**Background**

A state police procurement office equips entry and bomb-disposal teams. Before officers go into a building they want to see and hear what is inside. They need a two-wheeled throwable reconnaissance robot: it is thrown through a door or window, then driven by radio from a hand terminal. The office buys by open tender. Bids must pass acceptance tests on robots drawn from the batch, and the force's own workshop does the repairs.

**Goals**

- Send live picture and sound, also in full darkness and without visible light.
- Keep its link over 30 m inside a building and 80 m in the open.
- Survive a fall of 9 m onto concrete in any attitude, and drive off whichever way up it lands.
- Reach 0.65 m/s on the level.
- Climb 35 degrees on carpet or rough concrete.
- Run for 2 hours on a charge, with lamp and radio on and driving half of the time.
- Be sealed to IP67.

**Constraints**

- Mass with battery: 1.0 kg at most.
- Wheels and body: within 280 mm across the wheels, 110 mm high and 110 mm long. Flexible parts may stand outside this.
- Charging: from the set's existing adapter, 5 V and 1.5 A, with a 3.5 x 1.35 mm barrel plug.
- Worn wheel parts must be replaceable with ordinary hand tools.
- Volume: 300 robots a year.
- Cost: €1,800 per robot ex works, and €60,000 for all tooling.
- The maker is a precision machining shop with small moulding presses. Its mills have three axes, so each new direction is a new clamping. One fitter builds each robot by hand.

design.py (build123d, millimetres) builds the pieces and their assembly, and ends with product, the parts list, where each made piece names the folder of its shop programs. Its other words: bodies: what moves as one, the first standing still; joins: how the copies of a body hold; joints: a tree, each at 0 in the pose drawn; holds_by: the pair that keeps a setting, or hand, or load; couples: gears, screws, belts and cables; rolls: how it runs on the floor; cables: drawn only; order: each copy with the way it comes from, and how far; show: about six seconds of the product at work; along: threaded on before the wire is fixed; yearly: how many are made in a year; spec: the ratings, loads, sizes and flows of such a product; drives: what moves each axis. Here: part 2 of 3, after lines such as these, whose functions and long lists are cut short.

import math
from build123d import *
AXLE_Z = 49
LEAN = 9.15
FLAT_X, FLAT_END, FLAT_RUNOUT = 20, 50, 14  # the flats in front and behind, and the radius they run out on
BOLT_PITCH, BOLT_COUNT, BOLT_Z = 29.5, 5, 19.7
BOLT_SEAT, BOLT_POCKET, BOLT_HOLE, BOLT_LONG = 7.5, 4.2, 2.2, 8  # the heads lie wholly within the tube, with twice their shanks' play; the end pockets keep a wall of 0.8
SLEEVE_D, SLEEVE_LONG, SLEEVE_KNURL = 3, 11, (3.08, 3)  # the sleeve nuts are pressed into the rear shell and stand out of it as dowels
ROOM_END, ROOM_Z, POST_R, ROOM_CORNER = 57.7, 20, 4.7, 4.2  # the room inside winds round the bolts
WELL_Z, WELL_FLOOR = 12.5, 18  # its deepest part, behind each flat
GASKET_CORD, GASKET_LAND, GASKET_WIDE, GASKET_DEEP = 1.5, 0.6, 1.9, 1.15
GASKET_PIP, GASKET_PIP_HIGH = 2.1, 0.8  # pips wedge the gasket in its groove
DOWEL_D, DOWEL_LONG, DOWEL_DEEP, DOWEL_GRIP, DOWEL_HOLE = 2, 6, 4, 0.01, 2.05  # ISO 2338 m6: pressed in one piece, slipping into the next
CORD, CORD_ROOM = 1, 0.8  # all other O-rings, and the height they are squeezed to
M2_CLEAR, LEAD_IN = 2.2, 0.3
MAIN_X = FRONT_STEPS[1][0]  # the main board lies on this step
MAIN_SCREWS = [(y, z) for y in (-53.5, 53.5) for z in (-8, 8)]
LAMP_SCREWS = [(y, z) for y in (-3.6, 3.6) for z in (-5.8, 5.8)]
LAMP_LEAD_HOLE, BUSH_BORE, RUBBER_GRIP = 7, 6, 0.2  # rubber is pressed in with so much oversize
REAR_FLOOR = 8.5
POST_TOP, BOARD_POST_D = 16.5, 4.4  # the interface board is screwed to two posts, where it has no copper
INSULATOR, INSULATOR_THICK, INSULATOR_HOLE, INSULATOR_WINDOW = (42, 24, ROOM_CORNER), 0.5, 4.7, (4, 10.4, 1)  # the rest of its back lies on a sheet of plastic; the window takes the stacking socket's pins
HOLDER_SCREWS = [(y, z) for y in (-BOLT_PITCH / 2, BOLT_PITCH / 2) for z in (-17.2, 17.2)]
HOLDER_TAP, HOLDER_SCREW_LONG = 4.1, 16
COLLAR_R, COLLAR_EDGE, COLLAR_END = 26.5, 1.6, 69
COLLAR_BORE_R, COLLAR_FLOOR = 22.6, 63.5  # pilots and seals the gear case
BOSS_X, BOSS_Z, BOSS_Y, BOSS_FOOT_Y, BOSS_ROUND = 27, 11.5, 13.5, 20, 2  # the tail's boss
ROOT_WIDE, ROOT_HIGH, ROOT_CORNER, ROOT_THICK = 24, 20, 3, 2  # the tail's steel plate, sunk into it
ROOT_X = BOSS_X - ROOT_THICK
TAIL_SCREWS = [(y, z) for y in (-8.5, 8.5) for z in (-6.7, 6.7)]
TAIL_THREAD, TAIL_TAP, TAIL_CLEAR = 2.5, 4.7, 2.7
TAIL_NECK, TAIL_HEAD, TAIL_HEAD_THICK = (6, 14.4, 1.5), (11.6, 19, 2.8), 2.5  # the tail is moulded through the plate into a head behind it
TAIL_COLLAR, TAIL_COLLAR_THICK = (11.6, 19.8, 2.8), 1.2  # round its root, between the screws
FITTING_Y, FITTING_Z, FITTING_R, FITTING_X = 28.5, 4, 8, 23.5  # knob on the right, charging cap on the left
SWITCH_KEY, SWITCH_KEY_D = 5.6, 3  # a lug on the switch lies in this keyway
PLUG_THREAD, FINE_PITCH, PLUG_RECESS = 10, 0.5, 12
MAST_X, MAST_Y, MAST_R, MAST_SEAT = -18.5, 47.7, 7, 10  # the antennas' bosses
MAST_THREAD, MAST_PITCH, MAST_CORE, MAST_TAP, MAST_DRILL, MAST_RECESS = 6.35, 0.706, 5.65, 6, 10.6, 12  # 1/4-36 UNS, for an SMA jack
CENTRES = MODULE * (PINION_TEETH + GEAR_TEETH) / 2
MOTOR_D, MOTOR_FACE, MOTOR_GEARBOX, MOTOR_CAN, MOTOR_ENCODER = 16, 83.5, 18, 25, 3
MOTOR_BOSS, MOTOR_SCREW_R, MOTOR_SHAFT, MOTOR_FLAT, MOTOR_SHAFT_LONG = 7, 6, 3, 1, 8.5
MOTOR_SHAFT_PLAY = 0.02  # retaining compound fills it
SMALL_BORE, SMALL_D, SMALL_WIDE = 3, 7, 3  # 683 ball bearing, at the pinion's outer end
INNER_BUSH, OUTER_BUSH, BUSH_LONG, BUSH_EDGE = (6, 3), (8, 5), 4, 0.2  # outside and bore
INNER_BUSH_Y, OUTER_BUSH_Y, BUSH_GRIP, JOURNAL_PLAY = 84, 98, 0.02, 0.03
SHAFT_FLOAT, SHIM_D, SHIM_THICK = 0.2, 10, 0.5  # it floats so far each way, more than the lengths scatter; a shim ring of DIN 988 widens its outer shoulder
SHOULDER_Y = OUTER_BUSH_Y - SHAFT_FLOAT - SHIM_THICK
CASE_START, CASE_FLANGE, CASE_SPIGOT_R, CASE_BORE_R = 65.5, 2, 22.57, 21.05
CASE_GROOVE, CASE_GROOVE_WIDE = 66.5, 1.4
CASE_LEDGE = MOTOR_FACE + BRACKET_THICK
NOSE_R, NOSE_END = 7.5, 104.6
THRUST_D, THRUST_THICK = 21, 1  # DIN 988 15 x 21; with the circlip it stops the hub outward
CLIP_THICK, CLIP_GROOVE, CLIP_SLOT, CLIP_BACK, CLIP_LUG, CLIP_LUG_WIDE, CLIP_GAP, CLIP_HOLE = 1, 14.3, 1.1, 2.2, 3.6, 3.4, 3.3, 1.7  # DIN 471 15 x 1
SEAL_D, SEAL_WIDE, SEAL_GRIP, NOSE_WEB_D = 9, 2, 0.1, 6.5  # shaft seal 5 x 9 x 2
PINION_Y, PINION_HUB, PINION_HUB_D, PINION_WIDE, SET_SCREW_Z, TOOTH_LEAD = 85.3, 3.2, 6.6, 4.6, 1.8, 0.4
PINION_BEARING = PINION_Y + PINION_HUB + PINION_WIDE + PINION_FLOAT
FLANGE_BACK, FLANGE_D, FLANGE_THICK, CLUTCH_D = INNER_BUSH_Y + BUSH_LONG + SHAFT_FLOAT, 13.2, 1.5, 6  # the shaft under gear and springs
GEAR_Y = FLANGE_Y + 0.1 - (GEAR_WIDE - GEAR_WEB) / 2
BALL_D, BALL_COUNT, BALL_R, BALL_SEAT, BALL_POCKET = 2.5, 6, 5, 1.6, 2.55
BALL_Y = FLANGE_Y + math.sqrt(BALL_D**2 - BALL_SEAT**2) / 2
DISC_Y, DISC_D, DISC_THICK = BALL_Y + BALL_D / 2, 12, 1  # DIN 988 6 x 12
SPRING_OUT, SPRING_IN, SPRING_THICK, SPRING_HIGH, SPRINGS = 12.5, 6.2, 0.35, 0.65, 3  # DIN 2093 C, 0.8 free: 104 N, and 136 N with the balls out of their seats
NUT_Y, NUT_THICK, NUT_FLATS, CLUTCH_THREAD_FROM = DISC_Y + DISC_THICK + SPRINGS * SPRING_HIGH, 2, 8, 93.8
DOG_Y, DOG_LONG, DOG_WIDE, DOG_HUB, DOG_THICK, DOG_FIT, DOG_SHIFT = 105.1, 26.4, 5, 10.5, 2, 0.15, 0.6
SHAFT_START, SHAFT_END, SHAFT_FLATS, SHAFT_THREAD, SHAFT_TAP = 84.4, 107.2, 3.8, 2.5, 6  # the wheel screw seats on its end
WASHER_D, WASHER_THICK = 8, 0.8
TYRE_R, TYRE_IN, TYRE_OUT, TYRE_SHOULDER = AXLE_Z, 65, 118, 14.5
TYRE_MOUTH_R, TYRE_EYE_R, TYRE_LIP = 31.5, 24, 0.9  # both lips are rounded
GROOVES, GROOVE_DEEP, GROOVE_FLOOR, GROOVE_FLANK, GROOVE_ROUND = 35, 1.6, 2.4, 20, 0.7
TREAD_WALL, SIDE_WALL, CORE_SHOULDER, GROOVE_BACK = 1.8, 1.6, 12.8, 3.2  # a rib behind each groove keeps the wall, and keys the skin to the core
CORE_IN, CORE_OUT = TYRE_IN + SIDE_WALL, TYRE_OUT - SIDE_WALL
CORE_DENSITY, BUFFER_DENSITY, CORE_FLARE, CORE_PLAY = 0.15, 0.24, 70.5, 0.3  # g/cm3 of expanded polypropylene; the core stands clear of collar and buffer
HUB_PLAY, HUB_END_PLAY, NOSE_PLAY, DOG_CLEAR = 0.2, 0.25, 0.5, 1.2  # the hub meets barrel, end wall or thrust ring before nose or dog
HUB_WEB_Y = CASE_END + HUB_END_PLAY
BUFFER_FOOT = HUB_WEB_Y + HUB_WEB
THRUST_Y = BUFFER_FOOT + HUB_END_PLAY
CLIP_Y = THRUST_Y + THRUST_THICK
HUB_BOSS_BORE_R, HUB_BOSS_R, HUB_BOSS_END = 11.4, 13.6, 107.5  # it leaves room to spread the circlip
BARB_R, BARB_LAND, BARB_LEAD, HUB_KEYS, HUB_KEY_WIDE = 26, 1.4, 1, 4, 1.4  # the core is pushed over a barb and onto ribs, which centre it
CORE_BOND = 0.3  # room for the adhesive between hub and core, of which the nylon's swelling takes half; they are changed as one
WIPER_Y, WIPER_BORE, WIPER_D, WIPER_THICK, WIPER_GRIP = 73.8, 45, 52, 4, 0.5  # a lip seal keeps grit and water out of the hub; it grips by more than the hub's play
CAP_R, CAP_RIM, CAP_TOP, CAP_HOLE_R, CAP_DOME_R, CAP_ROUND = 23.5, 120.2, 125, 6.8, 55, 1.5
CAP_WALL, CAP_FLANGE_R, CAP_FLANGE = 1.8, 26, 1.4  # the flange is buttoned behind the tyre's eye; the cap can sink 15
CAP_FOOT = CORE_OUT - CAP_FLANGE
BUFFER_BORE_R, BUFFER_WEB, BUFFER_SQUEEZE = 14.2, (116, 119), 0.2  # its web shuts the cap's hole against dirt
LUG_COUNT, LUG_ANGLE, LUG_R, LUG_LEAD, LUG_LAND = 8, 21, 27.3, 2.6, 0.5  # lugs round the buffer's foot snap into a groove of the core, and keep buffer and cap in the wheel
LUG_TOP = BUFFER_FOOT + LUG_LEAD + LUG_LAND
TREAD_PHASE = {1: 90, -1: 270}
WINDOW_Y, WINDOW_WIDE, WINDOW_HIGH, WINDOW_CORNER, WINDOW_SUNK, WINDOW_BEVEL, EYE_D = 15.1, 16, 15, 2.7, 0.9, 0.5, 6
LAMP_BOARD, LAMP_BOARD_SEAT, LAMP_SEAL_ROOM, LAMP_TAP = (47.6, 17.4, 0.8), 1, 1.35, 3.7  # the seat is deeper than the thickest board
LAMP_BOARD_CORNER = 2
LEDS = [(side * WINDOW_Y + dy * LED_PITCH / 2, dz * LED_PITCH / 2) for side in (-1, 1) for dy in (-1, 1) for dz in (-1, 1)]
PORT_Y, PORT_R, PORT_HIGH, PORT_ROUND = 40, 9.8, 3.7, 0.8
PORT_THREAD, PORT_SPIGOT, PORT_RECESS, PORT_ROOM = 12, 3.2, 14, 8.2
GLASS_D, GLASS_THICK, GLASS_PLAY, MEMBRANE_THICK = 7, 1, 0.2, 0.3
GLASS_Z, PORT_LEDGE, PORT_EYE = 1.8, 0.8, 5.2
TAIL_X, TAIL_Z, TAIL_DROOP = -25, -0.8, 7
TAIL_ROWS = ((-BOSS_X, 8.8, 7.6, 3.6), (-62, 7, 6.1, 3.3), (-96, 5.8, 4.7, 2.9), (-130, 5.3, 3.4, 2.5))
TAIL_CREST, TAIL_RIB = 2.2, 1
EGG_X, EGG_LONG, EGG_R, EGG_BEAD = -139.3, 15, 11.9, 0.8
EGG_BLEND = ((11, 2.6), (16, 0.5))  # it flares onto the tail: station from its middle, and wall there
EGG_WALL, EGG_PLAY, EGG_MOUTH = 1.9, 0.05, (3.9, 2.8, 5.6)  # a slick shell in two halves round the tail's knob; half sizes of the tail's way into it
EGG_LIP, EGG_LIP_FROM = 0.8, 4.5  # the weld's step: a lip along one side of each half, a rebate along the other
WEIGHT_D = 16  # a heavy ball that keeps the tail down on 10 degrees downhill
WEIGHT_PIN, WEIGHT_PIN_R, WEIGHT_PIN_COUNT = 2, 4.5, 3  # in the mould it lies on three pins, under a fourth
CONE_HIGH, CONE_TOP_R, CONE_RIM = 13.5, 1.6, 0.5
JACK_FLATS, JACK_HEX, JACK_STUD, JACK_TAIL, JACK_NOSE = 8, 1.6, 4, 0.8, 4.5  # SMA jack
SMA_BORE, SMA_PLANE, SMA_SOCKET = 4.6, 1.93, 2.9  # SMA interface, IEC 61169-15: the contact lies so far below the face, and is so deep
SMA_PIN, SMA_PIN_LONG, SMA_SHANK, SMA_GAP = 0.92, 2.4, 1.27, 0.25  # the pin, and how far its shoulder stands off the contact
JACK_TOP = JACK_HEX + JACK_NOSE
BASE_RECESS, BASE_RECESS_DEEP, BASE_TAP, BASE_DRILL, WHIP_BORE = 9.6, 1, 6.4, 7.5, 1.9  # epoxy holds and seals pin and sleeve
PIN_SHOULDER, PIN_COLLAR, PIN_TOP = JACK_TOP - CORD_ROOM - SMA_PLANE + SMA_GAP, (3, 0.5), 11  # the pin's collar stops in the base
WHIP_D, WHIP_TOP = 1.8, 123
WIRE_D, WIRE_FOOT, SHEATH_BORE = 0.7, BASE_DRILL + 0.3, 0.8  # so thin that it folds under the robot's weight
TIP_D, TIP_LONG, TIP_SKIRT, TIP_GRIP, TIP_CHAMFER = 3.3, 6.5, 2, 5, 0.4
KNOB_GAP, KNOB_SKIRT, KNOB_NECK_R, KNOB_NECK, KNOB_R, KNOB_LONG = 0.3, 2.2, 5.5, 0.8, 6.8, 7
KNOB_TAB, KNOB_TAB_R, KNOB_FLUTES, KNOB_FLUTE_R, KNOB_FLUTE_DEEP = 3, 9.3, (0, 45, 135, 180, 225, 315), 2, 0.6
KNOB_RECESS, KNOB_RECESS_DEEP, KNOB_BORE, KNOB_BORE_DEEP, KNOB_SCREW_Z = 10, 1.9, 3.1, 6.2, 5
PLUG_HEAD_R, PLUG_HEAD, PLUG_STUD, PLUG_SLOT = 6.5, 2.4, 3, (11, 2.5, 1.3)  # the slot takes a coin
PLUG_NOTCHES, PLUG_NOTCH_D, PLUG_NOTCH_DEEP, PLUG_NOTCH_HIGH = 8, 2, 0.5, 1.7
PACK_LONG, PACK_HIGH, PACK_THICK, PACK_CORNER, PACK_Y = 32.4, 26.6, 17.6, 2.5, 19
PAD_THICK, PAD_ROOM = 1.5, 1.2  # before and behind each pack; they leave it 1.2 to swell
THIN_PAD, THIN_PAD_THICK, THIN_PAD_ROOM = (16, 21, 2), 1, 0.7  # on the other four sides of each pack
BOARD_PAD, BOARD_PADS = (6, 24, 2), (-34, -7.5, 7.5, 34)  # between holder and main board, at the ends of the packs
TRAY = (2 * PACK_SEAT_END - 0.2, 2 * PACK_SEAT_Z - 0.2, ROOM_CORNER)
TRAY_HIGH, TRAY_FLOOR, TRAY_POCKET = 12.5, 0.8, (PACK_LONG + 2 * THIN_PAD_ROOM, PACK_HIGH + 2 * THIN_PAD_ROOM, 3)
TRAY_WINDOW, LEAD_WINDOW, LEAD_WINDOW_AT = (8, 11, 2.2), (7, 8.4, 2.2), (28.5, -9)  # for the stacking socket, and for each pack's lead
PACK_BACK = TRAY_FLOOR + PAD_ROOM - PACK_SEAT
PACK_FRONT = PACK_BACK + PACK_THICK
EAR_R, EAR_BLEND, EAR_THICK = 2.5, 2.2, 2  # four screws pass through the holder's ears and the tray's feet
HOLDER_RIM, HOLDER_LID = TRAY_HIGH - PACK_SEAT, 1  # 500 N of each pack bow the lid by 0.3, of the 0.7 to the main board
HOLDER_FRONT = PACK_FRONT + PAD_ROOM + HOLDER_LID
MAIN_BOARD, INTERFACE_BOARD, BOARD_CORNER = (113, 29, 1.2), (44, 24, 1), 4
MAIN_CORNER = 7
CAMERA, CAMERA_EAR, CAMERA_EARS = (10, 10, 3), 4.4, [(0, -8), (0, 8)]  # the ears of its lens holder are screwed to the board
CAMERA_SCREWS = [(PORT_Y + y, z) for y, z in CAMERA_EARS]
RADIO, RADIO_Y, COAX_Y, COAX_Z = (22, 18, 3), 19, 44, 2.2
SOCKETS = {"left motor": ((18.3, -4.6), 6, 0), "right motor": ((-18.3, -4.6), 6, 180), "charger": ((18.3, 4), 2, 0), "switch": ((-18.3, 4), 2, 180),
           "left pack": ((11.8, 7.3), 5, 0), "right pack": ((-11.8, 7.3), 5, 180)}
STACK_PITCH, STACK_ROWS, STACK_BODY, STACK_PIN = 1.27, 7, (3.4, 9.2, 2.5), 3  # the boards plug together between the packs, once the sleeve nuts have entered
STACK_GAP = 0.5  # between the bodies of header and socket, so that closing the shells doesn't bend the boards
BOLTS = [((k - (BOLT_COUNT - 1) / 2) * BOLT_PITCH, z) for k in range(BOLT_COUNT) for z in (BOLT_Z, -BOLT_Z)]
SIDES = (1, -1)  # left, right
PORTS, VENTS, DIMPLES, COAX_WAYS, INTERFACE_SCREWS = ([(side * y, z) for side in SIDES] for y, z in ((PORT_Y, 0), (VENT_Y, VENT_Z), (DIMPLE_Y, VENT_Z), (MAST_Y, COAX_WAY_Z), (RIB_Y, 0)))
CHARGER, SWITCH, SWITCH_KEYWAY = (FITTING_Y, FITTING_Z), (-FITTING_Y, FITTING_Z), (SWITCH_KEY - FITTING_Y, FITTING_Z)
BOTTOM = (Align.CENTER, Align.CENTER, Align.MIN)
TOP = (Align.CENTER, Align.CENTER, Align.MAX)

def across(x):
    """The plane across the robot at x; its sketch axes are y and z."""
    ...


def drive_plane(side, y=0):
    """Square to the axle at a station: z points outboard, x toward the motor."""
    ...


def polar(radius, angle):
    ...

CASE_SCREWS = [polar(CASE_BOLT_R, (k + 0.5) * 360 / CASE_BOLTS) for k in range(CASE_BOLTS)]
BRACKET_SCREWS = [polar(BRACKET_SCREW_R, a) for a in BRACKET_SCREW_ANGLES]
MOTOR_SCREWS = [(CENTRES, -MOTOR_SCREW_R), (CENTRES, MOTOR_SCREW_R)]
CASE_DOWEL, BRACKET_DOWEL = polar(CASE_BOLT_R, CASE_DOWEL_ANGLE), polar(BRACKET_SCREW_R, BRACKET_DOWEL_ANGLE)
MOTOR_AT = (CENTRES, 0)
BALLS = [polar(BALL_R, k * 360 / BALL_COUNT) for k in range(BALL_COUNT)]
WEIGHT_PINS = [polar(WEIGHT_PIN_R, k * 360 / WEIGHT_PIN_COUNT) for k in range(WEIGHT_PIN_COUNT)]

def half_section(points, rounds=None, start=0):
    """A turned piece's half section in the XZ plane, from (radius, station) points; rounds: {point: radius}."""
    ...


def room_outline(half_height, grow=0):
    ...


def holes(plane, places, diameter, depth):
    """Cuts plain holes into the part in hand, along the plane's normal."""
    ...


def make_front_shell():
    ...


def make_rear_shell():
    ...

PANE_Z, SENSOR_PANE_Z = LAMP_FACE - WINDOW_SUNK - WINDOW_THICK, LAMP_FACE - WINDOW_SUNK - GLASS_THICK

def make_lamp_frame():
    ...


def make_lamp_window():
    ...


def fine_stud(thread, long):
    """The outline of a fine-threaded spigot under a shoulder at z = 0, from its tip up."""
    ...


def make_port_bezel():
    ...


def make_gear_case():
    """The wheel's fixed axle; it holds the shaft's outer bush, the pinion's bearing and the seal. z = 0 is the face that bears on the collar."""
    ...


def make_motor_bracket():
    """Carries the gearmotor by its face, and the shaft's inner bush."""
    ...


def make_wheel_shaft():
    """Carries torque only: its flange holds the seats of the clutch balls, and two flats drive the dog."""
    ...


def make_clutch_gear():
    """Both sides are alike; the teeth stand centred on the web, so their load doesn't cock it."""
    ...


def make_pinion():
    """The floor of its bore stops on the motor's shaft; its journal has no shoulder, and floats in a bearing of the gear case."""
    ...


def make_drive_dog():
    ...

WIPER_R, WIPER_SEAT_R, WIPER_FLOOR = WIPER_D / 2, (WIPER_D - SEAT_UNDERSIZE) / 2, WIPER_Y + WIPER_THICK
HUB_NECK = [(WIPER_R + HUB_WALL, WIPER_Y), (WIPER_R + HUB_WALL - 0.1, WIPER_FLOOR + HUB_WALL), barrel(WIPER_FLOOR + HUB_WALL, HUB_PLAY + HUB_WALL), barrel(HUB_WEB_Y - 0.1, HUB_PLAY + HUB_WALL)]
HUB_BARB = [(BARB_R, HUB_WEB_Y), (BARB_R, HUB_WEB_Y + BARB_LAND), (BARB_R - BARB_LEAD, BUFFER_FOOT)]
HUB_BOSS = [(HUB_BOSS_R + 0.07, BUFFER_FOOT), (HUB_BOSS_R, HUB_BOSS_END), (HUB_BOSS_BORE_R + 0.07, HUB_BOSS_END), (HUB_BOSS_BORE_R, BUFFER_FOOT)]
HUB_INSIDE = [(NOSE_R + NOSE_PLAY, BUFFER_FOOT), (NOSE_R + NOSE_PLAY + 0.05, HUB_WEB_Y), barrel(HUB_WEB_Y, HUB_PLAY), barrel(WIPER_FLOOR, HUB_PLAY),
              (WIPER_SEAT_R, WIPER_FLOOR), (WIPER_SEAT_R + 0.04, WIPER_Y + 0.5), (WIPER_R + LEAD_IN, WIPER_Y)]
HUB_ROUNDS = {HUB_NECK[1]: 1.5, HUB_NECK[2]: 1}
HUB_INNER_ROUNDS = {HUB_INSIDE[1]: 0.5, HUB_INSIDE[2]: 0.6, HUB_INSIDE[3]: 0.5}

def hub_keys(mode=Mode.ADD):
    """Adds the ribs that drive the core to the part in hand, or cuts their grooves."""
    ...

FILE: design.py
def make_hub():
    with BuildPart() as hub:
        revolve(half_section(HUB_NECK + HUB_BARB + HUB_BOSS + HUB_INSIDE, {**HUB_ROUNDS, HUB_BOSS[0]: 0.5, HUB_BOSS[3]: 0.5, **HUB_INNER_ROUNDS}, TYRE_IN), axis=Axis.Z)
        hub_keys()
        with BuildSketch(Plane.XY.offset(DOG_Y - DOG_CLEAR - TYRE_IN)):  # slots of the dog
            Rectangle(2 * BARB_R, DOG_WIDE + 2 * DOG_FIT)
        extrude(amount=HUB_BOSS_END - DOG_Y + DOG_CLEAR, taper=-1, mode=Mode.SUBTRACT)
    return hub.part


CORE_R = TYRE_R - TREAD_WALL
CORE_ROUNDS = {(CORE_R, CORE_IN): CORE_SHOULDER, (CORE_R, CORE_OUT): CORE_SHOULDER}
CORE_NECK = [(r + CORE_BOND, station) for r, station in HUB_NECK]
BUFFER_LUG = [(BARB_R, BUFFER_FOOT), (LUG_R, BUFFER_FOOT + LUG_LEAD), (LUG_R, LUG_TOP), (BARB_R, LUG_TOP + LUG_R - BARB_R)]  # lead-in, land, and a catch at 45 degrees
CORE_GROOVE = [(r + CORE_PLAY, station - CORE_PLAY) for r, station in BUFFER_LUG]  # it bears on the catches alone, and holds the buffer on the hub's web
CORE_BORE = [(TYRE_MOUTH_R, CORE_IN), (TYRE_MOUTH_R - 0.1, CORE_FLARE), *CORE_NECK, HUB_BARB[0], (BARB_R + CORE_PLAY, HUB_WEB_Y), *CORE_GROOVE, (BARB_R + CORE_PLAY + 0.3, CORE_OUT)]


def tread(floor, wide, flank, round_off):
    """One ring of grooves, or of the ribs behind them, across the part in hand."""
    lean = (TYRE_R + GROOVE_DEEP - floor) * math.tan(math.radians(flank))
    with BuildSketch() as groove:
        Polygon((floor, -wide / 2), (TYRE_R + GROOVE_DEEP, -wide / 2 - lean), (TYRE_R + GROOVE_DEEP, wide / 2 + lean), (floor, wide / 2), align=None)
        fillet(groove.vertices().group_by(Axis.X)[0], round_off)
    with BuildSketch() as grooves:
        with PolarLocations(0, GROOVES, 180 / GROOVES):
            add(groove.sketch)
    extrude(grooves.sketch, amount=TYRE_OUT - TYRE_IN, dir=(0, 0, 1), mode=Mode.SUBTRACT)


def inside_tyre(bore, rounds=None):
    """All between the tyre's skin and a line from its mouth to its eye."""
    with BuildPart() as room:
        revolve(half_section([(CORE_R, CORE_OUT), (CORE_R, CORE_IN), *bore], {**CORE_ROUNDS, **(rounds or {})}, TYRE_IN), axis=Axis.Z)
        tread(TYRE_R - GROOVE_DEEP - SIDE_WALL, GROOVE_BACK, GROOVE_FLANK, 2 * GROOVE_ROUND)
    return room.part


def make_tyre_core():
    """Expanded polypropylene, about 2 MPa at half its height and 5 at a quarter. It springs back but for a tenth of its crush. Its neck is bonded to the hub from mouth to barb."""
    with BuildPart() as core:
        add(inside_tyre(CORE_BORE, HUB_ROUNDS))
        hub_keys(Mode.SUBTRACT)
    return core.part


def tyre_outside():
    """The tyre as a full body, with its grooves, and sunk at both ends to the depth of its rounded lips."""
    sunk = TYRE_LIP + 0.1
    points = [(0, TYRE_IN + sunk), (TYRE_MOUTH_R, TYRE_IN + sunk), (TYRE_MOUTH_R, TYRE_IN), (TYRE_R, TYRE_IN), (TYRE_R, TYRE_OUT), (TYRE_EYE_R, TYRE_OUT), (TYRE_EYE_R, TYRE_OUT - sunk), (0, TYRE_OUT - sunk)]
    with BuildPart() as tyre:
        revolve(half_section(points, dict(zip(points[2:6], (TYRE_LIP, TYRE_SHOULDER, TYRE_SHOULDER, TYRE_LIP))), TYRE_IN), axis=Axis.Z)
        tread(TYRE_R - GROOVE_DEEP, GROOVE_FLOOR, GROOVE_FLANK, GROOVE_ROUND)
    return tyre.part


def tyre_room():
    return inside_tyre([(TYRE_MOUTH_R, CORE_IN), (TYRE_MOUTH_R, TYRE_IN), (0, TYRE_IN), (0, TYRE_OUT), (TYRE_EYE_R, TYRE_OUT), (TYRE_EYE_R, CORE_OUT)])


def make_tyre():
    """A skin of soft natural rubber, 55 Shore A, moulded by itself. Its mouth is stretched by half to go over the core."""
    with BuildPart() as tyre:
        add(tyre_outside())
        add(tyre_room(), mode=Mode.SUBTRACT)
    return tyre.part


CAP_SKIRT = CAP_R - CAP_WALL
CAP_UNDER = [(CAP_HOLE_R + 0.1, CAP_TOP - CAP_WALL), (CAP_SKIRT - 0.1, CAP_RIM - 1.2)]  # the ends of the dome's underside


def make_hub_cap():
    """A tough elastomer dome that rests on the buffer alone, and is bonded to it."""
    with BuildPart() as cap:
        with BuildSketch(Plane.XZ.shift_origin((0, 0, -TYRE_IN))) as section:
            with BuildLine():
                RadiusArc((CAP_HOLE_R, CAP_TOP), (CAP_R - 0.1, CAP_RIM), CAP_DOME_R)
                Polyline((CAP_R - 0.1, CAP_RIM), (CAP_R, CORE_OUT), (CAP_FLANGE_R, CORE_OUT), (CAP_FLANGE_R, CAP_FOOT), (CAP_SKIRT, CAP_FOOT), CAP_UNDER[1])
                RadiusArc(*CAP_UNDER, CAP_DOME_R - CAP_WALL)
                Line(CAP_UNDER[0], (CAP_HOLE_R, CAP_TOP))
            make_face()
            for corner, radius in (((CAP_R, CAP_RIM), CAP_ROUND), (CAP_UNDER[1], 0.6)):
                fillet(section.vertices().sort_by_distance((*corner, 0))[0], radius)
        revolve(axis=Axis.Z)
    return cap.part


def make_end_buffer():
    """Expanded polypropylene, about 4 MPa at half its height and 14 at a quarter. It stands on the hub's web, over the gear case's end wall, and is drawn free."""
    bore, (low, high), edge = BUFFER_BORE_R, BUFFER_WEB, (CAP_SKIRT - 0.3, CAP_UNDER[1][1] + BUFFER_SQUEEZE)
    crown = bore + 0.1, edge[1] + math.sqrt((CAP_DOME_R - CAP_WALL) ** 2 - (bore + 0.1) ** 2) - math.sqrt((CAP_DOME_R - CAP_WALL) ** 2 - edge[0] ** 2)
    with BuildPart() as buffer:
        with BuildSketch(Plane.XZ.shift_origin((0, 0, -TYRE_IN))):
            with BuildLine():
                Polyline(edge, (CAP_SKIRT - 0.2, CAP_FOOT), (BARB_R - 0.2, CAP_FOOT), (BARB_R + 0.1, LUG_TOP), BUFFER_LUG[0], (bore + 0.3, BUFFER_FOOT), (bore, low), (0, low), (0, high), (bore, high), crown)
                RadiusArc(crown, edge, CAP_DOME_R - CAP_WALL)
            make_face()
        revolve(axis=Axis.Z)
        lug = revolve(half_section([*BUFFER_LUG, (CAP_SKIRT, LUG_TOP)], start=TYRE_IN), axis=Axis.Z, revolution_arc=LUG_ANGLE, mode=Mode.PRIVATE)
        with PolarLocations(0, LUG_COUNT, -LUG_ANGLE / 2):
            add(lug)
    return buffer.part


# ---------------------------------------------------------------- Tail
def tail_z(x):
    """The height of the tail's middle line."""
    return TAIL_Z + (x - TAIL_X) * math.tan(math.radians(TAIL_DROOP))


EGG_PLANE = Plane((EGG_X, 0, tail_z(EGG_X))).rotated((0, -TAIL_DROOP, 0))


def egg(less, plane=Plane.XY):
    with BuildPart() as shape:
        with BuildSketch(plane):
            Ellipse(EGG_LONG - less, EGG_R - less)
            split(bisect_by=Plane.XZ)
        revolve(axis=Axis(plane.origin, plane.x_dir))
    return shape.part


def tail_body():
    with BuildPart() as tail:
        for x, high, wide, web in TAIL_ROWS:
            with BuildSketch(across(x)) as section:
                with Locations((0, tail_z(x))):
                    half = [(TAIL_CREST, -high), (web, -TAIL_RIB), (wide - 0.2, -TAIL_RIB), (wide, 0), (wide - 0.2, TAIL_RIB), (web, TAIL_RIB), (TAIL_CREST, high)]
                    Polygon(*half, *[(-y, -z) for y, z in half], align=None)
                fillet(section.vertices().group_by(Axis.Y)[0] + section.vertices().group_by(Axis.Y)[-1], 1)
        loft()
        add(egg(EGG_WALL + EGG_PLAY, EGG_PLANE))
        with BuildSketch(across(-BOSS_X)):
            RectangleRounded(*TAIL_COLLAR)
        extrude(amount=-TAIL_COLLAR_THICK)
        with BuildSketch(across(-BOSS_X)):
            RectangleRounded(*TAIL_NECK)
        extrude(amount=ROOT_THICK)
        with BuildSketch(across(-ROOT_X)):
            RectangleRounded(*TAIL_HEAD)
        extrude(amount=TAIL_HEAD_THICK, taper=2)
    return tail.part


def make_tail():
    with BuildPart() as tail:
        add(tail_body())
        with Locations(EGG_PLANE):
            Sphere(WEIGHT_D / 2, mode=Mode.SUBTRACT)
        holes(Plane(EGG_PLANE.origin), WEIGHT_PINS, WEIGHT_PIN, -EGG_R)
        holes(Plane(EGG_PLANE.origin), [(0, 0)], WEIGHT_PIN, EGG_R)
    return tail.part


def make_tail_plate():
    with BuildPart() as plate:
        with BuildSketch():
            RectangleRounded(ROOT_WIDE, ROOT_HIGH, ROOT_CORNER)
            RectangleRounded(*TAIL_NECK, mode=Mode.SUBTRACT)
        extrude(amount=ROOT_THICK)
        holes(Plane.XY, TAIL_SCREWS, TAIL_CLEAR, ROOT_THICK)
    return plate.part


def egg_half():
    """Half of the egg as a full body; the tail's rib runs on as a bead round its waist."""
    with BuildPart() as half:
        rib, web, high = EGG_MOUTH
        for station, wall in EGG_BLEND:
            with BuildSketch(across(station)) as neck:
                Trapezoid(2 * (web + wall + 0.5), high + wall, 84, align=(Align.CENTER, Align.MIN))
                fillet(neck.vertices().group_by(Axis.Y)[-1], 1 + wall)
        loft()
        add(egg(0))
        split(bisect_by=Plane.XY)
        with BuildSketch():
            Ellipse(EGG_LONG + EGG_BEAD, EGG_R + EGG_BEAD)
            Polygon(*[(station, way * (rib + wall * wall / 1.2 + 0.4)) for way in SIDES for station, wall in EGG_BLEND[::-way]], align=None)
        extrude(amount=TAIL_RIB - 0.1)
    return half.part


def egg_room():
    rib, web, high = EGG_MOUTH
    with BuildPart() as room:
        add(egg(EGG_WALL))
        with BuildSketch(Plane.YZ) as mouth:
            half = [(rib, 0), (rib - 0.15, TAIL_RIB + 0.1), (web, TAIL_RIB + 0.1), (TAIL_CREST + 0.1, high)]
            Polygon(*half, *[(-y, z) for y, z in half[::-1]], align=None)
            fillet(mouth.vertices().group_by(Axis.Y)[-1], 1)
        extrude(amount=EGG_BLEND[1][0])
        split(bisect_by=Plane.XY)
    return room.part


def make_tail_skid():
    """One of two like halves, welded together along the bead. It slides where the tail's own elastomer would brake."""
    with BuildPart() as skid:
        add(egg_half())
        add(egg_room(), mode=Mode.SUBTRACT)
        for side, play, mode in ((1, 0, Mode.ADD), (-1, 2 * EGG_PLAY, Mode.SUBTRACT)):
            with BuildSketch():
                Ellipse(EGG_LONG - EGG_WALL + EGG_LIP + play, EGG_R - EGG_WALL + EGG_LIP + play)
                Ellipse(EGG_LONG - EGG_WALL - 3 * play, EGG_R - EGG_WALL - 3 * play, mode=Mode.SUBTRACT)
                with Locations((0, side * (EGG_LIP_FROM - play + EGG_R / 2))):
                    Rectangle(2 * EGG_LONG, EGG_R, mode=Mode.INTERSECT)
            extrude(amount=-side * (EGG_LIP - 0.1 + play), mode=mode)
    return skid.part


# ---------------------------------------------------------------- Antennas and rear fittings
CONE = [(MAST_R, 0), (MAST_R, CONE_RIM), (CONE_TOP_R, CONE_HIGH)]


def make_antenna_base():
    """Screws onto the SMA jack, until it squeezes the O-ring round it."""
    with BuildPart() as base:
        revolve(half_section([(0, 0), *CONE, (0, CONE_HIGH)]), axis=Axis.Z)
        for diameter, depth in ((BASE_RECESS, BASE_RECESS_DEEP), (MAST_THREAD, BASE_TAP), (MAST_CORE, BASE_DRILL), (WHIP_BORE, CONE_HIGH)):
            holes(Plane.XY, [(0, 0)], diameter, depth)
    return base.part


TIP_FOOT = WHIP_TOP - TIP_LONG
WIRE_LONG, SHEATH_LONG = TIP_FOOT + TIP_GRIP - WIRE_FOOT, TIP_FOOT + TIP_SKIRT - PIN_TOP
PIN_FOOT, PIN_UNDER = PIN_SHOULDER - SMA_PIN_LONG, BASE_DRILL - PIN_COLLAR[1]
PIN_CONTACT = [(0.19, PIN_FOOT), (SMA_PIN / 2, PIN_FOOT + 0.4), (SMA_PIN / 2, PIN_SHOULDER), (SMA_SHANK / 2, PIN_SHOULDER), (SMA_SHANK / 2, PIN_UNDER), (PIN_COLLAR[0] / 2, PIN_UNDER)]
PIN_BARREL = [(PIN_COLLAR[0] / 2, BASE_DRILL), (WHIP_D / 2, BASE_DRILL), (WHIP_D / 2, PIN_TOP)]


def make_whip_pin():
    """The SMA contact at the whip's foot; it enters the jack's socket by 2.15."""
    with BuildPart() as pin:
        revolve(half_section([(0, PIN_FOOT), *PIN_CONTACT, *PIN_BARREL, (0, PIN_TOP)]), axis=Axis.Z)
        holes(Plane.XY.offset(PIN_TOP), [(0, 0)], WIRE_D, WIRE_FOOT - PIN_TOP)
    return pin.part


def make_whip():
    return disc(WIRE_D, WIRE_LONG)


def make_whip_sleeve():
    return ring(WHIP_D, SHEATH_BORE, SHEATH_LONG)


def make_whip_tip():
    with BuildPart() as tip:
        Cylinder(TIP_D / 2, TIP_LONG, align=BOTTOM)
        chamfer(tip.edges().filter_by(GeomType.CIRCLE), TIP_CHAMFER)
        holes(Plane.XY, [(0, 0)], WHIP_D, TIP_SKIRT)
        holes(Plane.XY, [(0, 0)], WIRE_D, TIP_GRIP)
    return tip.part


def knob_head():
    with BuildSketch() as head:
        Circle(KNOB_R)
        with Locations((0, KNOB_TAB_R / 2)):
            Rectangle(KNOB_TAB, KNOB_TAB_R)
        Circle(KNOB_TAB_R, mode=Mode.INTERSECT)
        with Locations(*[polar(KNOB_R + KNOB_FLUTE_R - KNOB_FLUTE_DEEP, a) for a in KNOB_FLUTES]):
            Circle(KNOB_FLUTE_R, mode=Mode.SUBTRACT)
    return head.sketch


def make_knob():
    head = KNOB_SKIRT + KNOB_NECK
    with BuildPart() as knob:
        Cylinder(FITTING_R, KNOB_SKIRT, align=BOTTOM)
        Cylinder(KNOB_NECK_R, head, align=BOTTOM)
        extrude(Pos(0, 0, head) * knob_head(), amount=KNOB_LONG - head, dir=(0, 0, 1))
        holes(Plane.XY, [(0, 0)], KNOB_RECESS, KNOB_RECESS_DEEP)
        holes(Plane.XY, [(0, 0)], KNOB_BORE, KNOB_BORE_DEEP)
        holes(Plane.XZ, [(0, KNOB_SCREW_Z)], 2, KNOB_R)
    return knob.part


PLUG_RIM = [(PLUG_HEAD_R, 0), (PLUG_HEAD_R, PLUG_HEAD - 0.5), (PLUG_HEAD_R - 0.5, PLUG_HEAD)]
PLUG_GRIPS = [polar(PLUG_HEAD_R + PLUG_NOTCH_D / 2 - PLUG_NOTCH_DEEP, (k + 0.5) * 360 / PLUG_NOTCHES) for k in range(PLUG_NOTCHES)]


def make_charging_cap():
    points = [(0, -PLUG_STUD), *fine_stud(PLUG_THREAD, PLUG_STUD), *PLUG_RIM, (0, PLUG_HEAD)]
    with BuildPart() as cap:
        revolve(half_section(points), axis=Axis.Z)
        with BuildSketch(Plane.XY.offset(PLUG_HEAD)):  # coin slot
            SlotOverall(*PLUG_SLOT[:2])
        extrude(amount=-PLUG_SLOT[2], mode=Mode.SUBTRACT)
        holes(Plane.XY.offset(PLUG_HEAD), PLUG_GRIPS, PLUG_NOTCH_D, -PLUG_NOTCH_HIGH)
    return cap.part


# ---------------------------------------------------------------- Battery holder and boards
LEAD_WINDOWS = [(side * LEAD_WINDOW_AT[0], LEAD_WINDOW_AT[1]) for side in SIDES]
PACKS = [(side * PACK_Y, 0) for side in SIDES]


def eared_outline():
    """Tray and holder, with the lugs for their screws."""
    with BuildSketch() as shape:
        RectangleRounded(*TRAY)
        with Locations(*HOLDER_SCREWS):
            Circle(EAR_R)
        fillet(shape.vertices().filter_by(lambda v: abs(v.X) < BOLT_PITCH / 2 + EAR_R and abs(v.Y) < TRAY[1] / 2 + 0.01), EAR_BLEND)
    return shape.sketch

def make_battery_tray():
    """Backs both packs all over, and takes the rear half of each."""
    with BuildPart() as tray:
        with BuildSketch():
            RectangleRounded(*TRAY)
        extrude(amount=TRAY_HIGH)
        extrude(Pos(0, 0, TRAY_HIGH) * eared_outline(), amount=REAR_FLOOR + HOLDER_RIM, dir=(0, 0, -1))
        with BuildSketch(Plane.XY.offset(TRAY_FLOOR)):
            with Locations(*PACKS):
                RectangleRounded(*TRAY_POCKET)
        extrude(amount=TRAY_HIGH, mode=Mode.SUBTRACT)
        with BuildSketch():
            RectangleRounded(*TRAY_WINDOW)
            with Locations(*LEAD_WINDOWS):
                RectangleRounded(*LEAD_WINDOW)
        extrude(amount=TRAY_HIGH, mode=Mode.SUBTRACT)
        holes(Plane.XY, HOLDER_SCREWS, M2_CLEAR, TRAY_HIGH)
    return tray.part


HOLDER_HIGH = HOLDER_FRONT - HOLDER_RIM


def make_battery_holder():
    """A box over the front half of both packs; z = 0 is its rim, which lies on the tray's."""
    with BuildPart() as holder:
        with BuildSketch():
            RectangleRounded(*TRAY)
        extrude(amount=HOLDER_HIGH)
        extrude(eared_outline(), amount=EAR_THICK, dir=(0, 0, 1))
        with BuildSketch():
            with Locations(*PACKS):
                RectangleRounded(*TRAY_POCKET)
        extrude(amount=HOLDER_HIGH - HOLDER_LID, mode=Mode.SUBTRACT)
        with BuildSketch():
            RectangleRounded(*TRAY_WINDOW)
        extrude(amount=HOLDER_HIGH, mode=Mode.SUBTRACT)
        holes(Plane.XY, HOLDER_SCREWS, M2_CLEAR, EAR_THICK)
    return holder.part


PAD, PAD_CORNER = (PACK_LONG - 3, PACK_HIGH - 3), 1.5
PAD_NOTCH = (LEAD_WINDOW_AT[0] - PACK_Y - LEAD_WINDOW[0] / 2, LEAD_WINDOW_AT[1] + LEAD_WINDOW[1] / 2)  # one corner is left out for the pack's lead
PAD_CORNERS = [(PAD[0] / 2, PAD[1] / 2), (-PAD[0] / 2, PAD[1] / 2), (-PAD[0] / 2, -PAD[1] / 2), (PAD_NOTCH[0], -PAD[1] / 2), PAD_NOTCH, (PAD[0] / 2, PAD_NOTCH[1])]


def make_battery_pad():
    with BuildPart() as pad:
        with BuildSketch() as shape:
            Polygon(*PAD_CORNERS, align=None)
            fillet(shape.vertices(), PAD_CORNER)
        extrude(amount=PAD_THICK)
    return pad.part


def make_thin_pad():
    with BuildPart() as pad:
        with BuildSketch():
            RectangleRounded(*THIN_PAD)
        extrude(amount=THIN_PAD_THICK)
    return pad.part


def make_board_pad():
    with BuildPart() as pad:
        with BuildSketch():
            RectangleRounded(*BOARD_PAD)
        extrude(amount=THIN_PAD_THICK)
    return pad.part


def make_board_insulator():
    with BuildPart() as sheet:
        with BuildSketch():
            RectangleRounded(*INSULATOR)
            RectangleRounded(*INSULATOR_WINDOW, mode=Mode.SUBTRACT)
        extrude(amount=INSULATOR_THICK)
        holes(Plane.XY, INTERFACE_SCREWS, INSULATOR_HOLE, INSULATOR_THICK)
    return sheet.part


def bare_board(size, corner, screws):
    with BuildPart() as board:
        with BuildSketch():
            RectangleRounded(size[0], size[1], corner)
        extrude(amount=size[2])
        holes(Plane.XY, screws, M2_CLEAR, size[2])
    return board.part


def make_main_board():
    return bare_board(MAIN_BOARD, MAIN_CORNER, MAIN_SCREWS + CAMERA_SCREWS)


def make_interface_board():
    return bare_board(INTERFACE_BOARD, BOARD_CORNER, INTERFACE_SCREWS)


def make_lamp_board():
    return bare_board(LAMP_BOARD, LAMP_BOARD_CORNER, LAMP_SCREWS)


def make_shell_gasket():
    """Moulded to the course of its groove, with a pip in each bay."""
    middle = GASKET_LAND + GASKET_WIDE / 2
    with BuildPart() as gasket:
        add(laid_o_ring(room_outline(ROOM_Z, middle), GASKET_CORD))
        with Locations(*[(y + BOLT_PITCH / 2, math.copysign(ROOM_Z + middle, z)) for y, z in BOLTS[:-2]]):
            Cylinder(GASKET_PIP / 2, GASKET_PIP_HIGH)
    return gasket.part


# ---------------------------------------------------------------- Bought parts
def disc(diameter, thick):
    with BuildPart() as part:
        Cylinder(diameter / 2, thick, align=BOTTOM)
    return part.part


def ring(outside, bore, thick):
    with BuildPart() as part:
        Cylinder(outside / 2, thick, align=BOTTOM)
        holes(Plane.XY, [(0, 0)], bore, thick)
    return part.part


def ball(diameter):
    with BuildPart() as part:
        Sphere(diameter / 2)
    return part.part


def o_ring(bore, cord=CORD):
    with BuildPart() as part:
        Torus((bore + cord) / 2, cord / 2)
    return part.part


def laid_o_ring(outline, cord):
    """An O-ring as it lies along a groove's middle line."""
    path = outline.wire()
    with BuildPart() as part:
        with BuildSketch(Plane(path @ 0, z_dir=path % 0)):
            Circle(cord / 2)
        sweep(path=path)
    return part.part


def make_lamp_o_ring():
    with BuildSketch() as line:
        RectangleRounded(LAMP_BOARD[0] + LAMP_SEAL_ROOM, LAMP_BOARD[1] + LAMP_SEAL_ROOM, LAMP_BOARD_CORNER + LAMP_SEAL_ROOM / 2)
    return laid_o_ring(line.sketch, CORD)


def key_socket(top, key, depth):
    with BuildSketch() as hexagon:
        RegularPolygon(key / 2, 6, major_radius=False)
    extrude(Pos(0, 0, top) * hexagon.sketch, amount=depth, dir=(0, 0, -1), mode=Mode.SUBTRACT)


def cap_screw(length):
    """ISO 4762 M2"""
    with BuildPart() as screw:
        revolve(half_section([(0, -length), (0.76, -length), (1, 0.24 - length), (1, 0), (1.9, 0), (1.9, 1.8), (1.75, 2), (0, 2)]), axis=Axis.Z)
        key_socket(2, 1.5, 1.1)
    return screw.part


def button_screw(d, length, head, high, key):
    """ISO 7380"""
    with BuildPart() as screw:
        with BuildSketch(Plane.XZ):
            with BuildLine():
                Polyline((0.6 * key, high), (0, high), (0, -length), (0.38 * d, -length), (d / 2, 0.12 * d - length), (d / 2, 0), (head / 2, 0), (head / 2, 0.15 * high))
                RadiusArc((0.6 * key, high), (head / 2, 0.15 * high), 0.55 * head)
            make_face()
        revolve(axis=Axis.Z)
        key_socket(high, key, 0.65 * high)
    return screw.part


def set_screw(length):
    """ISO 4026 M2"""
    with BuildPart() as screw:
        revolve(half_section([(0, -length), (0.76, -length), (1, 0.24 - length), (1, 0), (0, 0)]), axis=Axis.Z)
        key_socket(0, 0.9, 0.8)
    return screw.part


def make_sleeve_nut():
    r, (knurl, grip) = SLEEVE_D / 2 - 0.01, SLEEVE_KNURL
    with BuildPart() as nut:
        revolve(half_section([(0, -1), (1, -1), (1, -SLEEVE_LONG), (r - 0.3, -SLEEVE_LONG), (r, 0.5 - SLEEVE_LONG), (r, -grip - 0.3), (knurl / 2, -grip), (knurl / 2, 0), (1.9, 0), (1.9, 1.8), (1.75, 2), (0, 2)]), axis=Axis.Z)
        key_socket(2, 1.5, 1.1)
    return nut.part


def make_dowel():
    with BuildPart() as dowel:
        Cylinder((DOWEL_D + DOWEL_GRIP) / 2, DOWEL_LONG, align=BOTTOM)
        chamfer(dowel.edges().filter_by(GeomType.CIRCLE), 0.2)
    return dowel.part


def bearing_inner(bore, outside, wide):
    return ring(bore + 0.325 * (outside - bore), bore, wide)


def bearing_outer(bore, outside, wide):
    r, race, shield = outside / 2, outside / 2 - 0.15 * (outside - bore), bore / 2 + 0.175 * (outside - bore)
    with BuildPart() as outer:
        revolve(half_section([(r, 0), (r, wide), (race, wide), (race, wide - 0.3), (shield, wide - 0.3), (shield, 0.3), (race, 0.3), (race, 0)]), axis=Axis.Z)
    return outer.part


def bush(outside, bore):
    """Sintered, and oversize by its grip."""
    with BuildPart() as part:
        add(ring(outside + BUSH_GRIP, bore, BUSH_LONG))
        chamfer(part.edges().filter_by(GeomType.CIRCLE), BUSH_EDGE)
    return part.part


def make_circlip():
    """As it sits in its groove."""
    inner, aside = CLIP_GROOVE / 2, (CLIP_GAP + CLIP_LUG_WIDE) / 2
    down = math.sqrt((inner + CLIP_LUG - CLIP_HOLE) ** 2 - aside**2)
    with BuildPart() as clip:
        with BuildSketch() as flat:
            with Locations((0, 0.2 * CLIP_BACK)):
                Circle(inner + 0.8 * CLIP_BACK)
            with Locations((-aside, -0.6 * inner), (aside, -0.6 * inner)):
                Rectangle(CLIP_LUG_WIDE, inner + CLIP_LUG, align=(Align.CENTER, Align.MAX))
            Circle(inner + CLIP_LUG, mode=Mode.INTERSECT)
            Circle(inner, mode=Mode.SUBTRACT)
            Rectangle(CLIP_GAP, inner + 2 * CLIP_LUG, align=(Align.CENTER, Align.MAX), mode=Mode.SUBTRACT)
            fillet(flat.vertices(), 0.15 * CLIP_BACK)
        extrude(amount=CLIP_THICK)
        holes(Plane.XY, [(-aside, -down), (aside, -down)], CLIP_HOLE, CLIP_THICK)
    return clip.part


def lip_seal(shaft, outside, wide, grip):
    """Its back lies on z = 0; it is drawn free, its lip smaller than the shaft."""
    r = shaft / 2 - grip
    high = (outside + RUBBER_GRIP) / 2 - r
    case = [(0.93, 0), (1, 0.1), (1, 0.9), (0.93, 1), (0.76, 1), (0.72, 0.95), (0.72, 0.28)]
    lip = [(0.35, 0.28), (0.3, 0.45), (0.5, 0.6), (0.5, 0.85), (0.3, 0.95), (0, 0.75), (0, 0.68), (0.15, 0.28), (0.22, 0)]
    with BuildPart() as seal:
        revolve(half_section([(r + a * high, b * wide) for a, b in case + lip]), axis=Axis.Z)
    return seal.part


def make_disc_spring():
    """At its working height."""
    with BuildPart() as spring:
        revolve(half_section([(SPRING_OUT / 2, 0), (SPRING_OUT / 2, SPRING_THICK), (SPRING_IN / 2, SPRING_HIGH), (SPRING_IN / 2, SPRING_HIGH - SPRING_THICK)]), axis=Axis.Z)
    return spring.part


def thin_nut(thread, flats, thick):
    with BuildPart() as nut:
        with BuildSketch():
            RegularPolygon(flats / 2, 6, major_radius=False)
            Circle(thread / 2, mode=Mode.SUBTRACT)
        extrude(amount=thick)
    return nut.part


def make_gearmotor():
    """Its face lies on z = 0: planetary gearbox, motor can, and the cap of the Hall encoder."""
    r, can, cap = MOTOR_D / 2, -MOTOR_GEARBOX, -MOTOR_GEARBOX - MOTOR_CAN
    points = [(1.55, -4), (1.55, 1.5), (MOTOR_BOSS / 2, 1.5), (MOTOR_BOSS / 2, 0), (r - 0.3, 0), (r, -0.3), (r, can + 0.5), (r - 0.3, can + 0.5), (r - 0.3, can), (r, can), (r, cap),
              (r - 0.4, cap), (r - 0.4, cap - MOTOR_ENCODER + 0.5), (r - 0.9, cap - MOTOR_ENCODER), (0, cap - MOTOR_ENCODER), (0, -4)]
    with BuildPart() as motor:
        revolve(half_section(points), axis=Axis.Z)
        holes(Plane.XY, [(0, y) for _, y in MOTOR_SCREWS], 2, -4)
    return motor.part


def flatted_shaft(low, high, flat_from):
    """A 3 mm shaft with its flat on +x."""
    with BuildPart() as shaft:
        with Locations((0, 0, low)):
            Cylinder((MOTOR_SHAFT - MOTOR_SHAFT_PLAY) / 2, high - low, align=BOTTOM)
        chamfer(shaft.edges().group_by(Axis.Z)[-1], 0.3)
        with Locations((MOTOR_FLAT, 0, flat_from)):
            Box(MOTOR_SHAFT, MOTOR_SHAFT, high, align=(Align.MIN, Align.CENTER, Align.MIN), mode=Mode.SUBTRACT)
    return shaft.part


def make_switch():
    """Its sealing face lies on z = 0, behind the panel."""
    with BuildPart() as switch:
        Cylinder(5, 8, align=TOP)
        with Locations((-SWITCH_KEY, 0, 0)):
            Cylinder(SWITCH_KEY_D / 2 - 0.1, 3, align=TOP)
        Cylinder(3, 3.6, align=BOTTOM)
        holes(Plane.XY.offset(3.6), [(0, 0)], 3.1, -7.6)
        add(Pos(0, 0, -CORD_ROOM) * ring(8.6, 6, CORD_ROOM), mode=Mode.SUBTRACT)
        with Locations((0, -0.6, -8), (0, 0.6, -8)):
            Box(1.2, 0.3, 2, align=TOP)
    return switch.part


def make_charging_socket():
    """For a 3.5 x 1.35 barrel plug; its sealing flange bears on z = 0, inside the shell."""
    with BuildPart() as socket:
        revolve(half_section([(0, -5.4), (4, -5.4), (4, -1.4), (6.8, -1.4), (6.8, 0), (6.3, 0), (6.3, -CORD_ROOM), (PLUG_THREAD / 2, -CORD_ROOM), (PLUG_THREAD / 2, 2.3), (1.95, 2.3), (1.95, 0), (0, 0)]), axis=Axis.Z)
        with BuildSketch(Plane.XY.offset(-1.4)):  # for a socket spanner
            RegularPolygon(4, 6, major_radius=False, rotation=30)
        extrude(amount=-2)
        holes(Plane.XY, [(0, 0)], 3.9, -4.8)
        with Locations((0, 0, -4.8)):
            Cylinder(1.35 / 2, 5.8, align=BOTTOM)
        with Locations((0, -0.6, -5.4), (0, 0.6, -5.4)):
            Box(1.2, 0.3, 1, align=TOP)
    return socket.part


def make_antenna_jack():
    """SMA; its hexagon bears on z = 0, and its stud bonds the lead's screen to the shell."""
    r, socket, plane = MAST_THREAD / 2, SMA_PIN / 2 + 0.01, JACK_TOP - SMA_PLANE
    with BuildPart() as jack:
        revolve(half_section([(0, -JACK_STUD - JACK_TAIL), (1.1, -JACK_STUD - JACK_TAIL), (1.1, -JACK_STUD), (r - 0.4, -JACK_STUD), (r, 0.4 - JACK_STUD), (r, JACK_TOP - 0.4), (r - 0.4, JACK_TOP),
                              (SMA_BORE / 2, JACK_TOP), (SMA_BORE / 2, plane), (SMA_SHANK / 2, plane), (socket, plane - 0.25), (socket, plane - SMA_SOCKET), (0, plane - SMA_SOCKET)]), axis=Axis.Z)
        with BuildSketch():
            RegularPolygon(JACK_FLATS / 2, 6, major_radius=False)
            Circle(r, mode=Mode.SUBTRACT)
        extrude(amount=JACK_HEX)
    return jack.part


def make_battery_pack():
    with BuildPart() as pack:
        Box(PACK_LONG, PACK_HIGH, PACK_THICK, align=BOTTOM)
        fillet(pack.edges().filter_by(Axis.Z), PACK_CORNER)
    return pack.part


def make_camera():
    with BuildPart() as camera:
        with BuildSketch():
            Rectangle(*CAMERA[:2])
            SlotCenterToCenter(math.dist(*CAMERA_EARS), CAMERA_EAR, rotation=90)
        extrude(amount=CAMERA[2])
        holes(Plane.XY, CAMERA_EARS, 2, CAMERA[2])
        Cylinder(3.9, FLAT_X + GLASS_Z - PORT_LEDGE - MAIN_X - 0.3, align=BOTTOM)
        holes(Plane(camera.faces().sort_by(Axis.Z)[-1]), [(0, 0)], 4, -0.4)
    return camera.part


def make_radio():
    with BuildPart() as radio:
        Box(RADIO[0], RADIO[1], 0.8, align=BOTTOM)
        Box(RADIO[0] - 1, RADIO[1] - 2.5, RADIO[2], align=BOTTOM)
    return radio.part


def make_emitter():
    with BuildPart() as led:
        Box(3.45, 3.45, 0.8, align=BOTTOM)
        with Locations((0, 0, 0.8)):
            Sphere(1.5, arc_size1=0, align=BOTTOM)
    return led.part


def wire_socket(ways):
    """A low board socket of 1.2 mm pitch with its keyed plug; the wires leave along +x."""
    with BuildPart() as socket:
        Box(4.5, 1.2 * ways + 1.8, 1.1, align=BOTTOM)
        with Locations((0.3, 0, 0)):
            Box(3.9, 1.2 * ways + 0.4, 1.5, align=BOTTOM)
    return socket.part


def stack_pins(plane, side, long, mode):
    with BuildSketch() as pins:
        with GridLocations(STACK_PITCH, STACK_PITCH, 2, STACK_ROWS):
            Rectangle(side, side)
    extrude(plane * pins.sketch, amount=long, dir=plane.z_dir, mode=mode)


def make_stack_socket():
    high = MAIN_BACK - INTERFACE_TOP - STACK_BODY[2] - STACK_GAP
    with BuildPart() as socket:
        Box(*STACK_BODY[:2], high, align=BOTTOM)
        stack_pins(Plane.XY.offset(high), 0.6, -STACK_PIN - 0.3, Mode.SUBTRACT)
    return socket.part


def make_stack_header():
    with BuildPart() as header:
        Box(*STACK_BODY, align=BOTTOM)
        stack_pins(Plane.XY.offset(STACK_BODY[2]), 0.4, STACK_PIN, Mode.ADD)
    return header.part


def make_coax_socket():
    with BuildPart() as socket:
        Box(2.6, 2.6, 0.35, align=BOTTOM)
        Cylinder(1, 2.4, align=BOTTOM)
    return socket.part


# ---------------------------------------------------------------- Places
BODY = Pos(0, 0, AXLE_Z) * Rot(0, -LEAN, 0)


def ahead(x, y=0, z=0):
    """A place whose z points forward."""
    return BODY * across(x).location * Pos(y, z)


def astern(x, y=0, z=0):
    """A place whose z points backward."""
    return ahead(x, y, z) * Rot(0, 180, 0)


def on_axle(side, y, at=(0, 0)):
    return BODY * drive_plane(side, y).location * Pos(*at)


def on_mast(side, z):
    return BODY * Pos(MAST_X, side * MAST_Y, MAST_SEAT + z)


def heading(x, y, z):
    """A direction of the leaning body, as the floor sees it."""
    return list(Vector(x, y, z).rotate(Axis.Y, -LEAN))


def point(x, y, z):
    return list((BODY * Pos(x, y, z)).position)


FLIP = Rot(180, 0, 0)
INTERFACE_TOP = INTERFACE_BOARD[2] - POST_TOP
MAIN_BACK = MAIN_X - MAIN_BOARD[2]
KNOB_AT = astern(-FITTING_X - KNOB_GAP, *SWITCH)

if __name__ == "__main__":
    m2 = {length: cap_screw(length) for length in (4, 5, 6, BOLT_LONG, HOLDER_SCREW_LONG)}
    sockets = {ways: wire_socket(ways) for ways in (2, 4, 5, 6)}
    socket_at = lambda name: ahead(INTERFACE_TOP, *SOCKETS[name][0]) * Rot(0, 0, SOCKETS[name][2]) * sockets[SOCKETS[name][1]]
    copies = lambda piece, places: [place * piece for place in places]
    both = lambda piece, y, at=(0, 0), turn=Location(): [on_axle(side, y, at) * turn * piece for side in SIDES]
    masts = lambda piece, z: [on_mast(side, z) * piece for side in SIDES]
    springs = [on_axle(side, NUT_Y - (k + 1 - k % 2) * SPRING_HIGH) * Rot(180 * k, 0, 0) for side in SIDES for k in range(SPRINGS)]
    pads = [ahead(x, side * PACK_Y) * Pos(0, 0, PAD_THICK / 2) * Rot(0, 90 - 90 * side, 0) * Pos(0, 0, -PAD_THICK / 2) for side in SIDES for x in (PACK_BACK - PAD_ROOM, PACK_FRONT + PAD_ROOM - PAD_THICK)]
    pack_middle = (PACK_BACK + PACK_FRONT) / 2
    end_pads = [ahead(pack_middle, side * PACK_Y + way * PACK_LONG / 2) * Rot(0, 90 * way, 0) for side in SIDES for way in SIDES]
    side_pads = [ahead(pack_middle, side * PACK_Y, way * PACK_HIGH / 2) * Rot(0, 0, 90) * Rot(0, 90 * way, 0) for side in SIDES for way in SIDES]
    assembly = Compound(children=[
        BODY * make_rear_shell(),  # Rear shell-1
        BODY * make_front_shell(),  # Front shell-1
        ahead(GASKET_DEEP / 2) * make_shell_gasket(),  # Shell gasket-1
        *copies(m2[BOLT_LONG], [ahead(BOLT_SEAT, *at) for at in BOLTS]),  # Shell screw
        *copies(make_sleeve_nut(), [astern(-BOLT_SEAT, *at) for at in BOLTS]),  # Sleeve nut
        *both(make_gear_case(), COLLAR_END),  # Gear case
        *both(o_ring(2 * (COLLAR_BORE_R - CORD_ROOM) - 0.2), CASE_GROOVE + CASE_GROOVE_WIDE / 2),  # Case O-ring
        *copies(m2[6], [on_axle(side, COLLAR_END + CASE_FLANGE, at) for side in SIDES for at in CASE_SCREWS]),  # Case screw
        *both(make_dowel(), COLLAR_END - DOWEL_DEEP, CASE_DOWEL),  # Case dowel
        *both(make_dowel(), CASE_LEDGE + DOWEL_DEEP - DOWEL_LONG, BRACKET_DOWEL),  # Bracket dowel
        *both(make_motor_bracket(), MOTOR_FACE),  # Motor bracket
        *copies(m2[6], [on_axle(side, MOTOR_FACE, at) * FLIP for side in SIDES for at in BRACKET_SCREWS]),  # Bracket screw
        *both(make_gearmotor(), MOTOR_FACE, MOTOR_AT),  # Gearmotor
        *both(flatted_shaft(-4, MOTOR_SHAFT_LONG, 2), MOTOR_FACE, MOTOR_AT),  # Gearmotor shaft
        *copies(m2[5], [on_axle(side, CASE_LEDGE, at) for side in SIDES for at in MOTOR_SCREWS]),  # Motor screw
        *both(make_pinion(), PINION_Y, MOTOR_AT),  # Pinion
        *both(set_screw(2.5), PINION_Y + SET_SCREW_Z, (CENTRES + MOTOR_FLAT + 2.5, 0), Rot(0, 90, 0)),  # Pinion set screw
        *both(bush(*OUTER_BUSH), OUTER_BUSH_Y),  # Outer bush
        *both(bush(*INNER_BUSH), INNER_BUSH_Y),  # Inner bush
        *both(ring(SHIM_D, OUTER_BUSH[1] + 0.05, SHIM_THICK), SHOULDER_Y),  # Shaft shim
        *both(bearing_outer(SMALL_BORE, SMALL_D, SMALL_WIDE), PINION_BEARING, MOTOR_AT),  # Small bearing outer ring
        *both(bearing_inner(SMALL_BORE, SMALL_D, SMALL_WIDE), PINION_BEARING, MOTOR_AT),  # Small bearing inner ring
        *both(lip_seal(OUTER_BUSH[1], SEAL_D, SEAL_WIDE, SEAL_GRIP), NOSE_END, turn=FLIP),  # Shaft seal
        *both(make_wheel_shaft(), SHAFT_START),  # Wheel shaft
        *both(make_clutch_gear(), GEAR_Y),  # Clutch gear
        *copies(ball(BALL_D), [on_axle(side, BALL_Y, at) for side in SIDES for at in BALLS]),  # Clutch ball
        *both(ring(DISC_D, CLUTCH_D + 0.05, DISC_THICK), DISC_Y),  # Pressure disc
        *copies(make_disc_spring(), springs),  # Disc spring
        *both(thin_nut(CLUTCH_D, NUT_FLATS, NUT_THICK), NUT_Y),  # Clutch nut
        *both(make_drive_dog(), DOG_Y),  # Drive dog
        *both(ring(THRUST_D, 2 * NOSE_R + 0.1, THRUST_THICK), THRUST_Y),  # Thrust ring
        *both(make_circlip(), CLIP_Y),  # Circlip
        *both(lip_seal(WIPER_BORE, WIPER_D, WIPER_THICK, WIPER_GRIP), WIPER_FLOOR, turn=FLIP),  # Wiper
        *both(make_hub(), TYRE_IN),  # Hub
        *copies(make_tyre_core(), [on_axle(side, TYRE_IN) * Rot(0, 0, TREAD_PHASE[side]) for side in SIDES]),  # Tyre core
        *copies(make_tyre(), [on_axle(side, TYRE_IN) * Rot(0, 0, TREAD_PHASE[side]) for side in SIDES]),  # Tyre
        *both(make_end_buffer(), TYRE_IN),  # End buffer
        *both(make_hub_cap(), TYRE_IN),  # Hub cap
        *both(ring(WASHER_D, SHAFT_THREAD + 0.2, WASHER_THICK), SHAFT_END),  # Wheel washer
        *both(button_screw(SHAFT_THREAD, 6, 4.7, 1.4, 1.5), SHAFT_END + WASHER_THICK),  # Wheel screw
        ahead(FLAT_X) * make_lamp_frame(),  # Lamp frame-1
        *copies(make_lamp_window(), [ahead(FLAT_X + PANE_Z, side * WINDOW_Y) for side in SIDES]),  # Lamp window
        ahead(FLAT_X + SENSOR_PANE_Z) * disc(EYE_D, GLASS_THICK),  # Sensor window-1
        ahead(FLAT_X + LAMP_BOARD_SEAT - LAMP_BOARD[2]) * make_lamp_board(),  # Lamp board-1
        *copies(make_emitter(), [ahead(FLAT_X + LAMP_BOARD_SEAT, *at) for at in LEDS]),  # Infrared emitter
        ahead(FLAT_X + CORD_ROOM / 2) * make_lamp_o_ring(),  # Lamp O-ring-1
        ahead(WELL_FLOOR) * ring(LAMP_LEAD_HOLE + RUBBER_GRIP, BUSH_BORE, FLAT_X - WELL_FLOOR),  # Lead bush-1
        *copies(m2[6], [astern(WELL_FLOOR, *at) for at in LAMP_SCREWS]),  # Lamp screw
        *copies(make_port_bezel(), [ahead(FLAT_X, side * PORT_Y) for side in SIDES]),  # Port bezel
        *copies(o_ring(PORT_THREAD), [ahead(FLAT_X - CORD_ROOM / 2, side * PORT_Y) for side in SIDES]),  # Port O-ring
        ahead(FLAT_X + GLASS_Z, PORT_Y) * disc(GLASS_D, GLASS_THICK),  # Camera window-1
        ahead(FLAT_X + GLASS_Z, -PORT_Y) * disc(GLASS_D, MEMBRANE_THICK),  # Microphone membrane-1
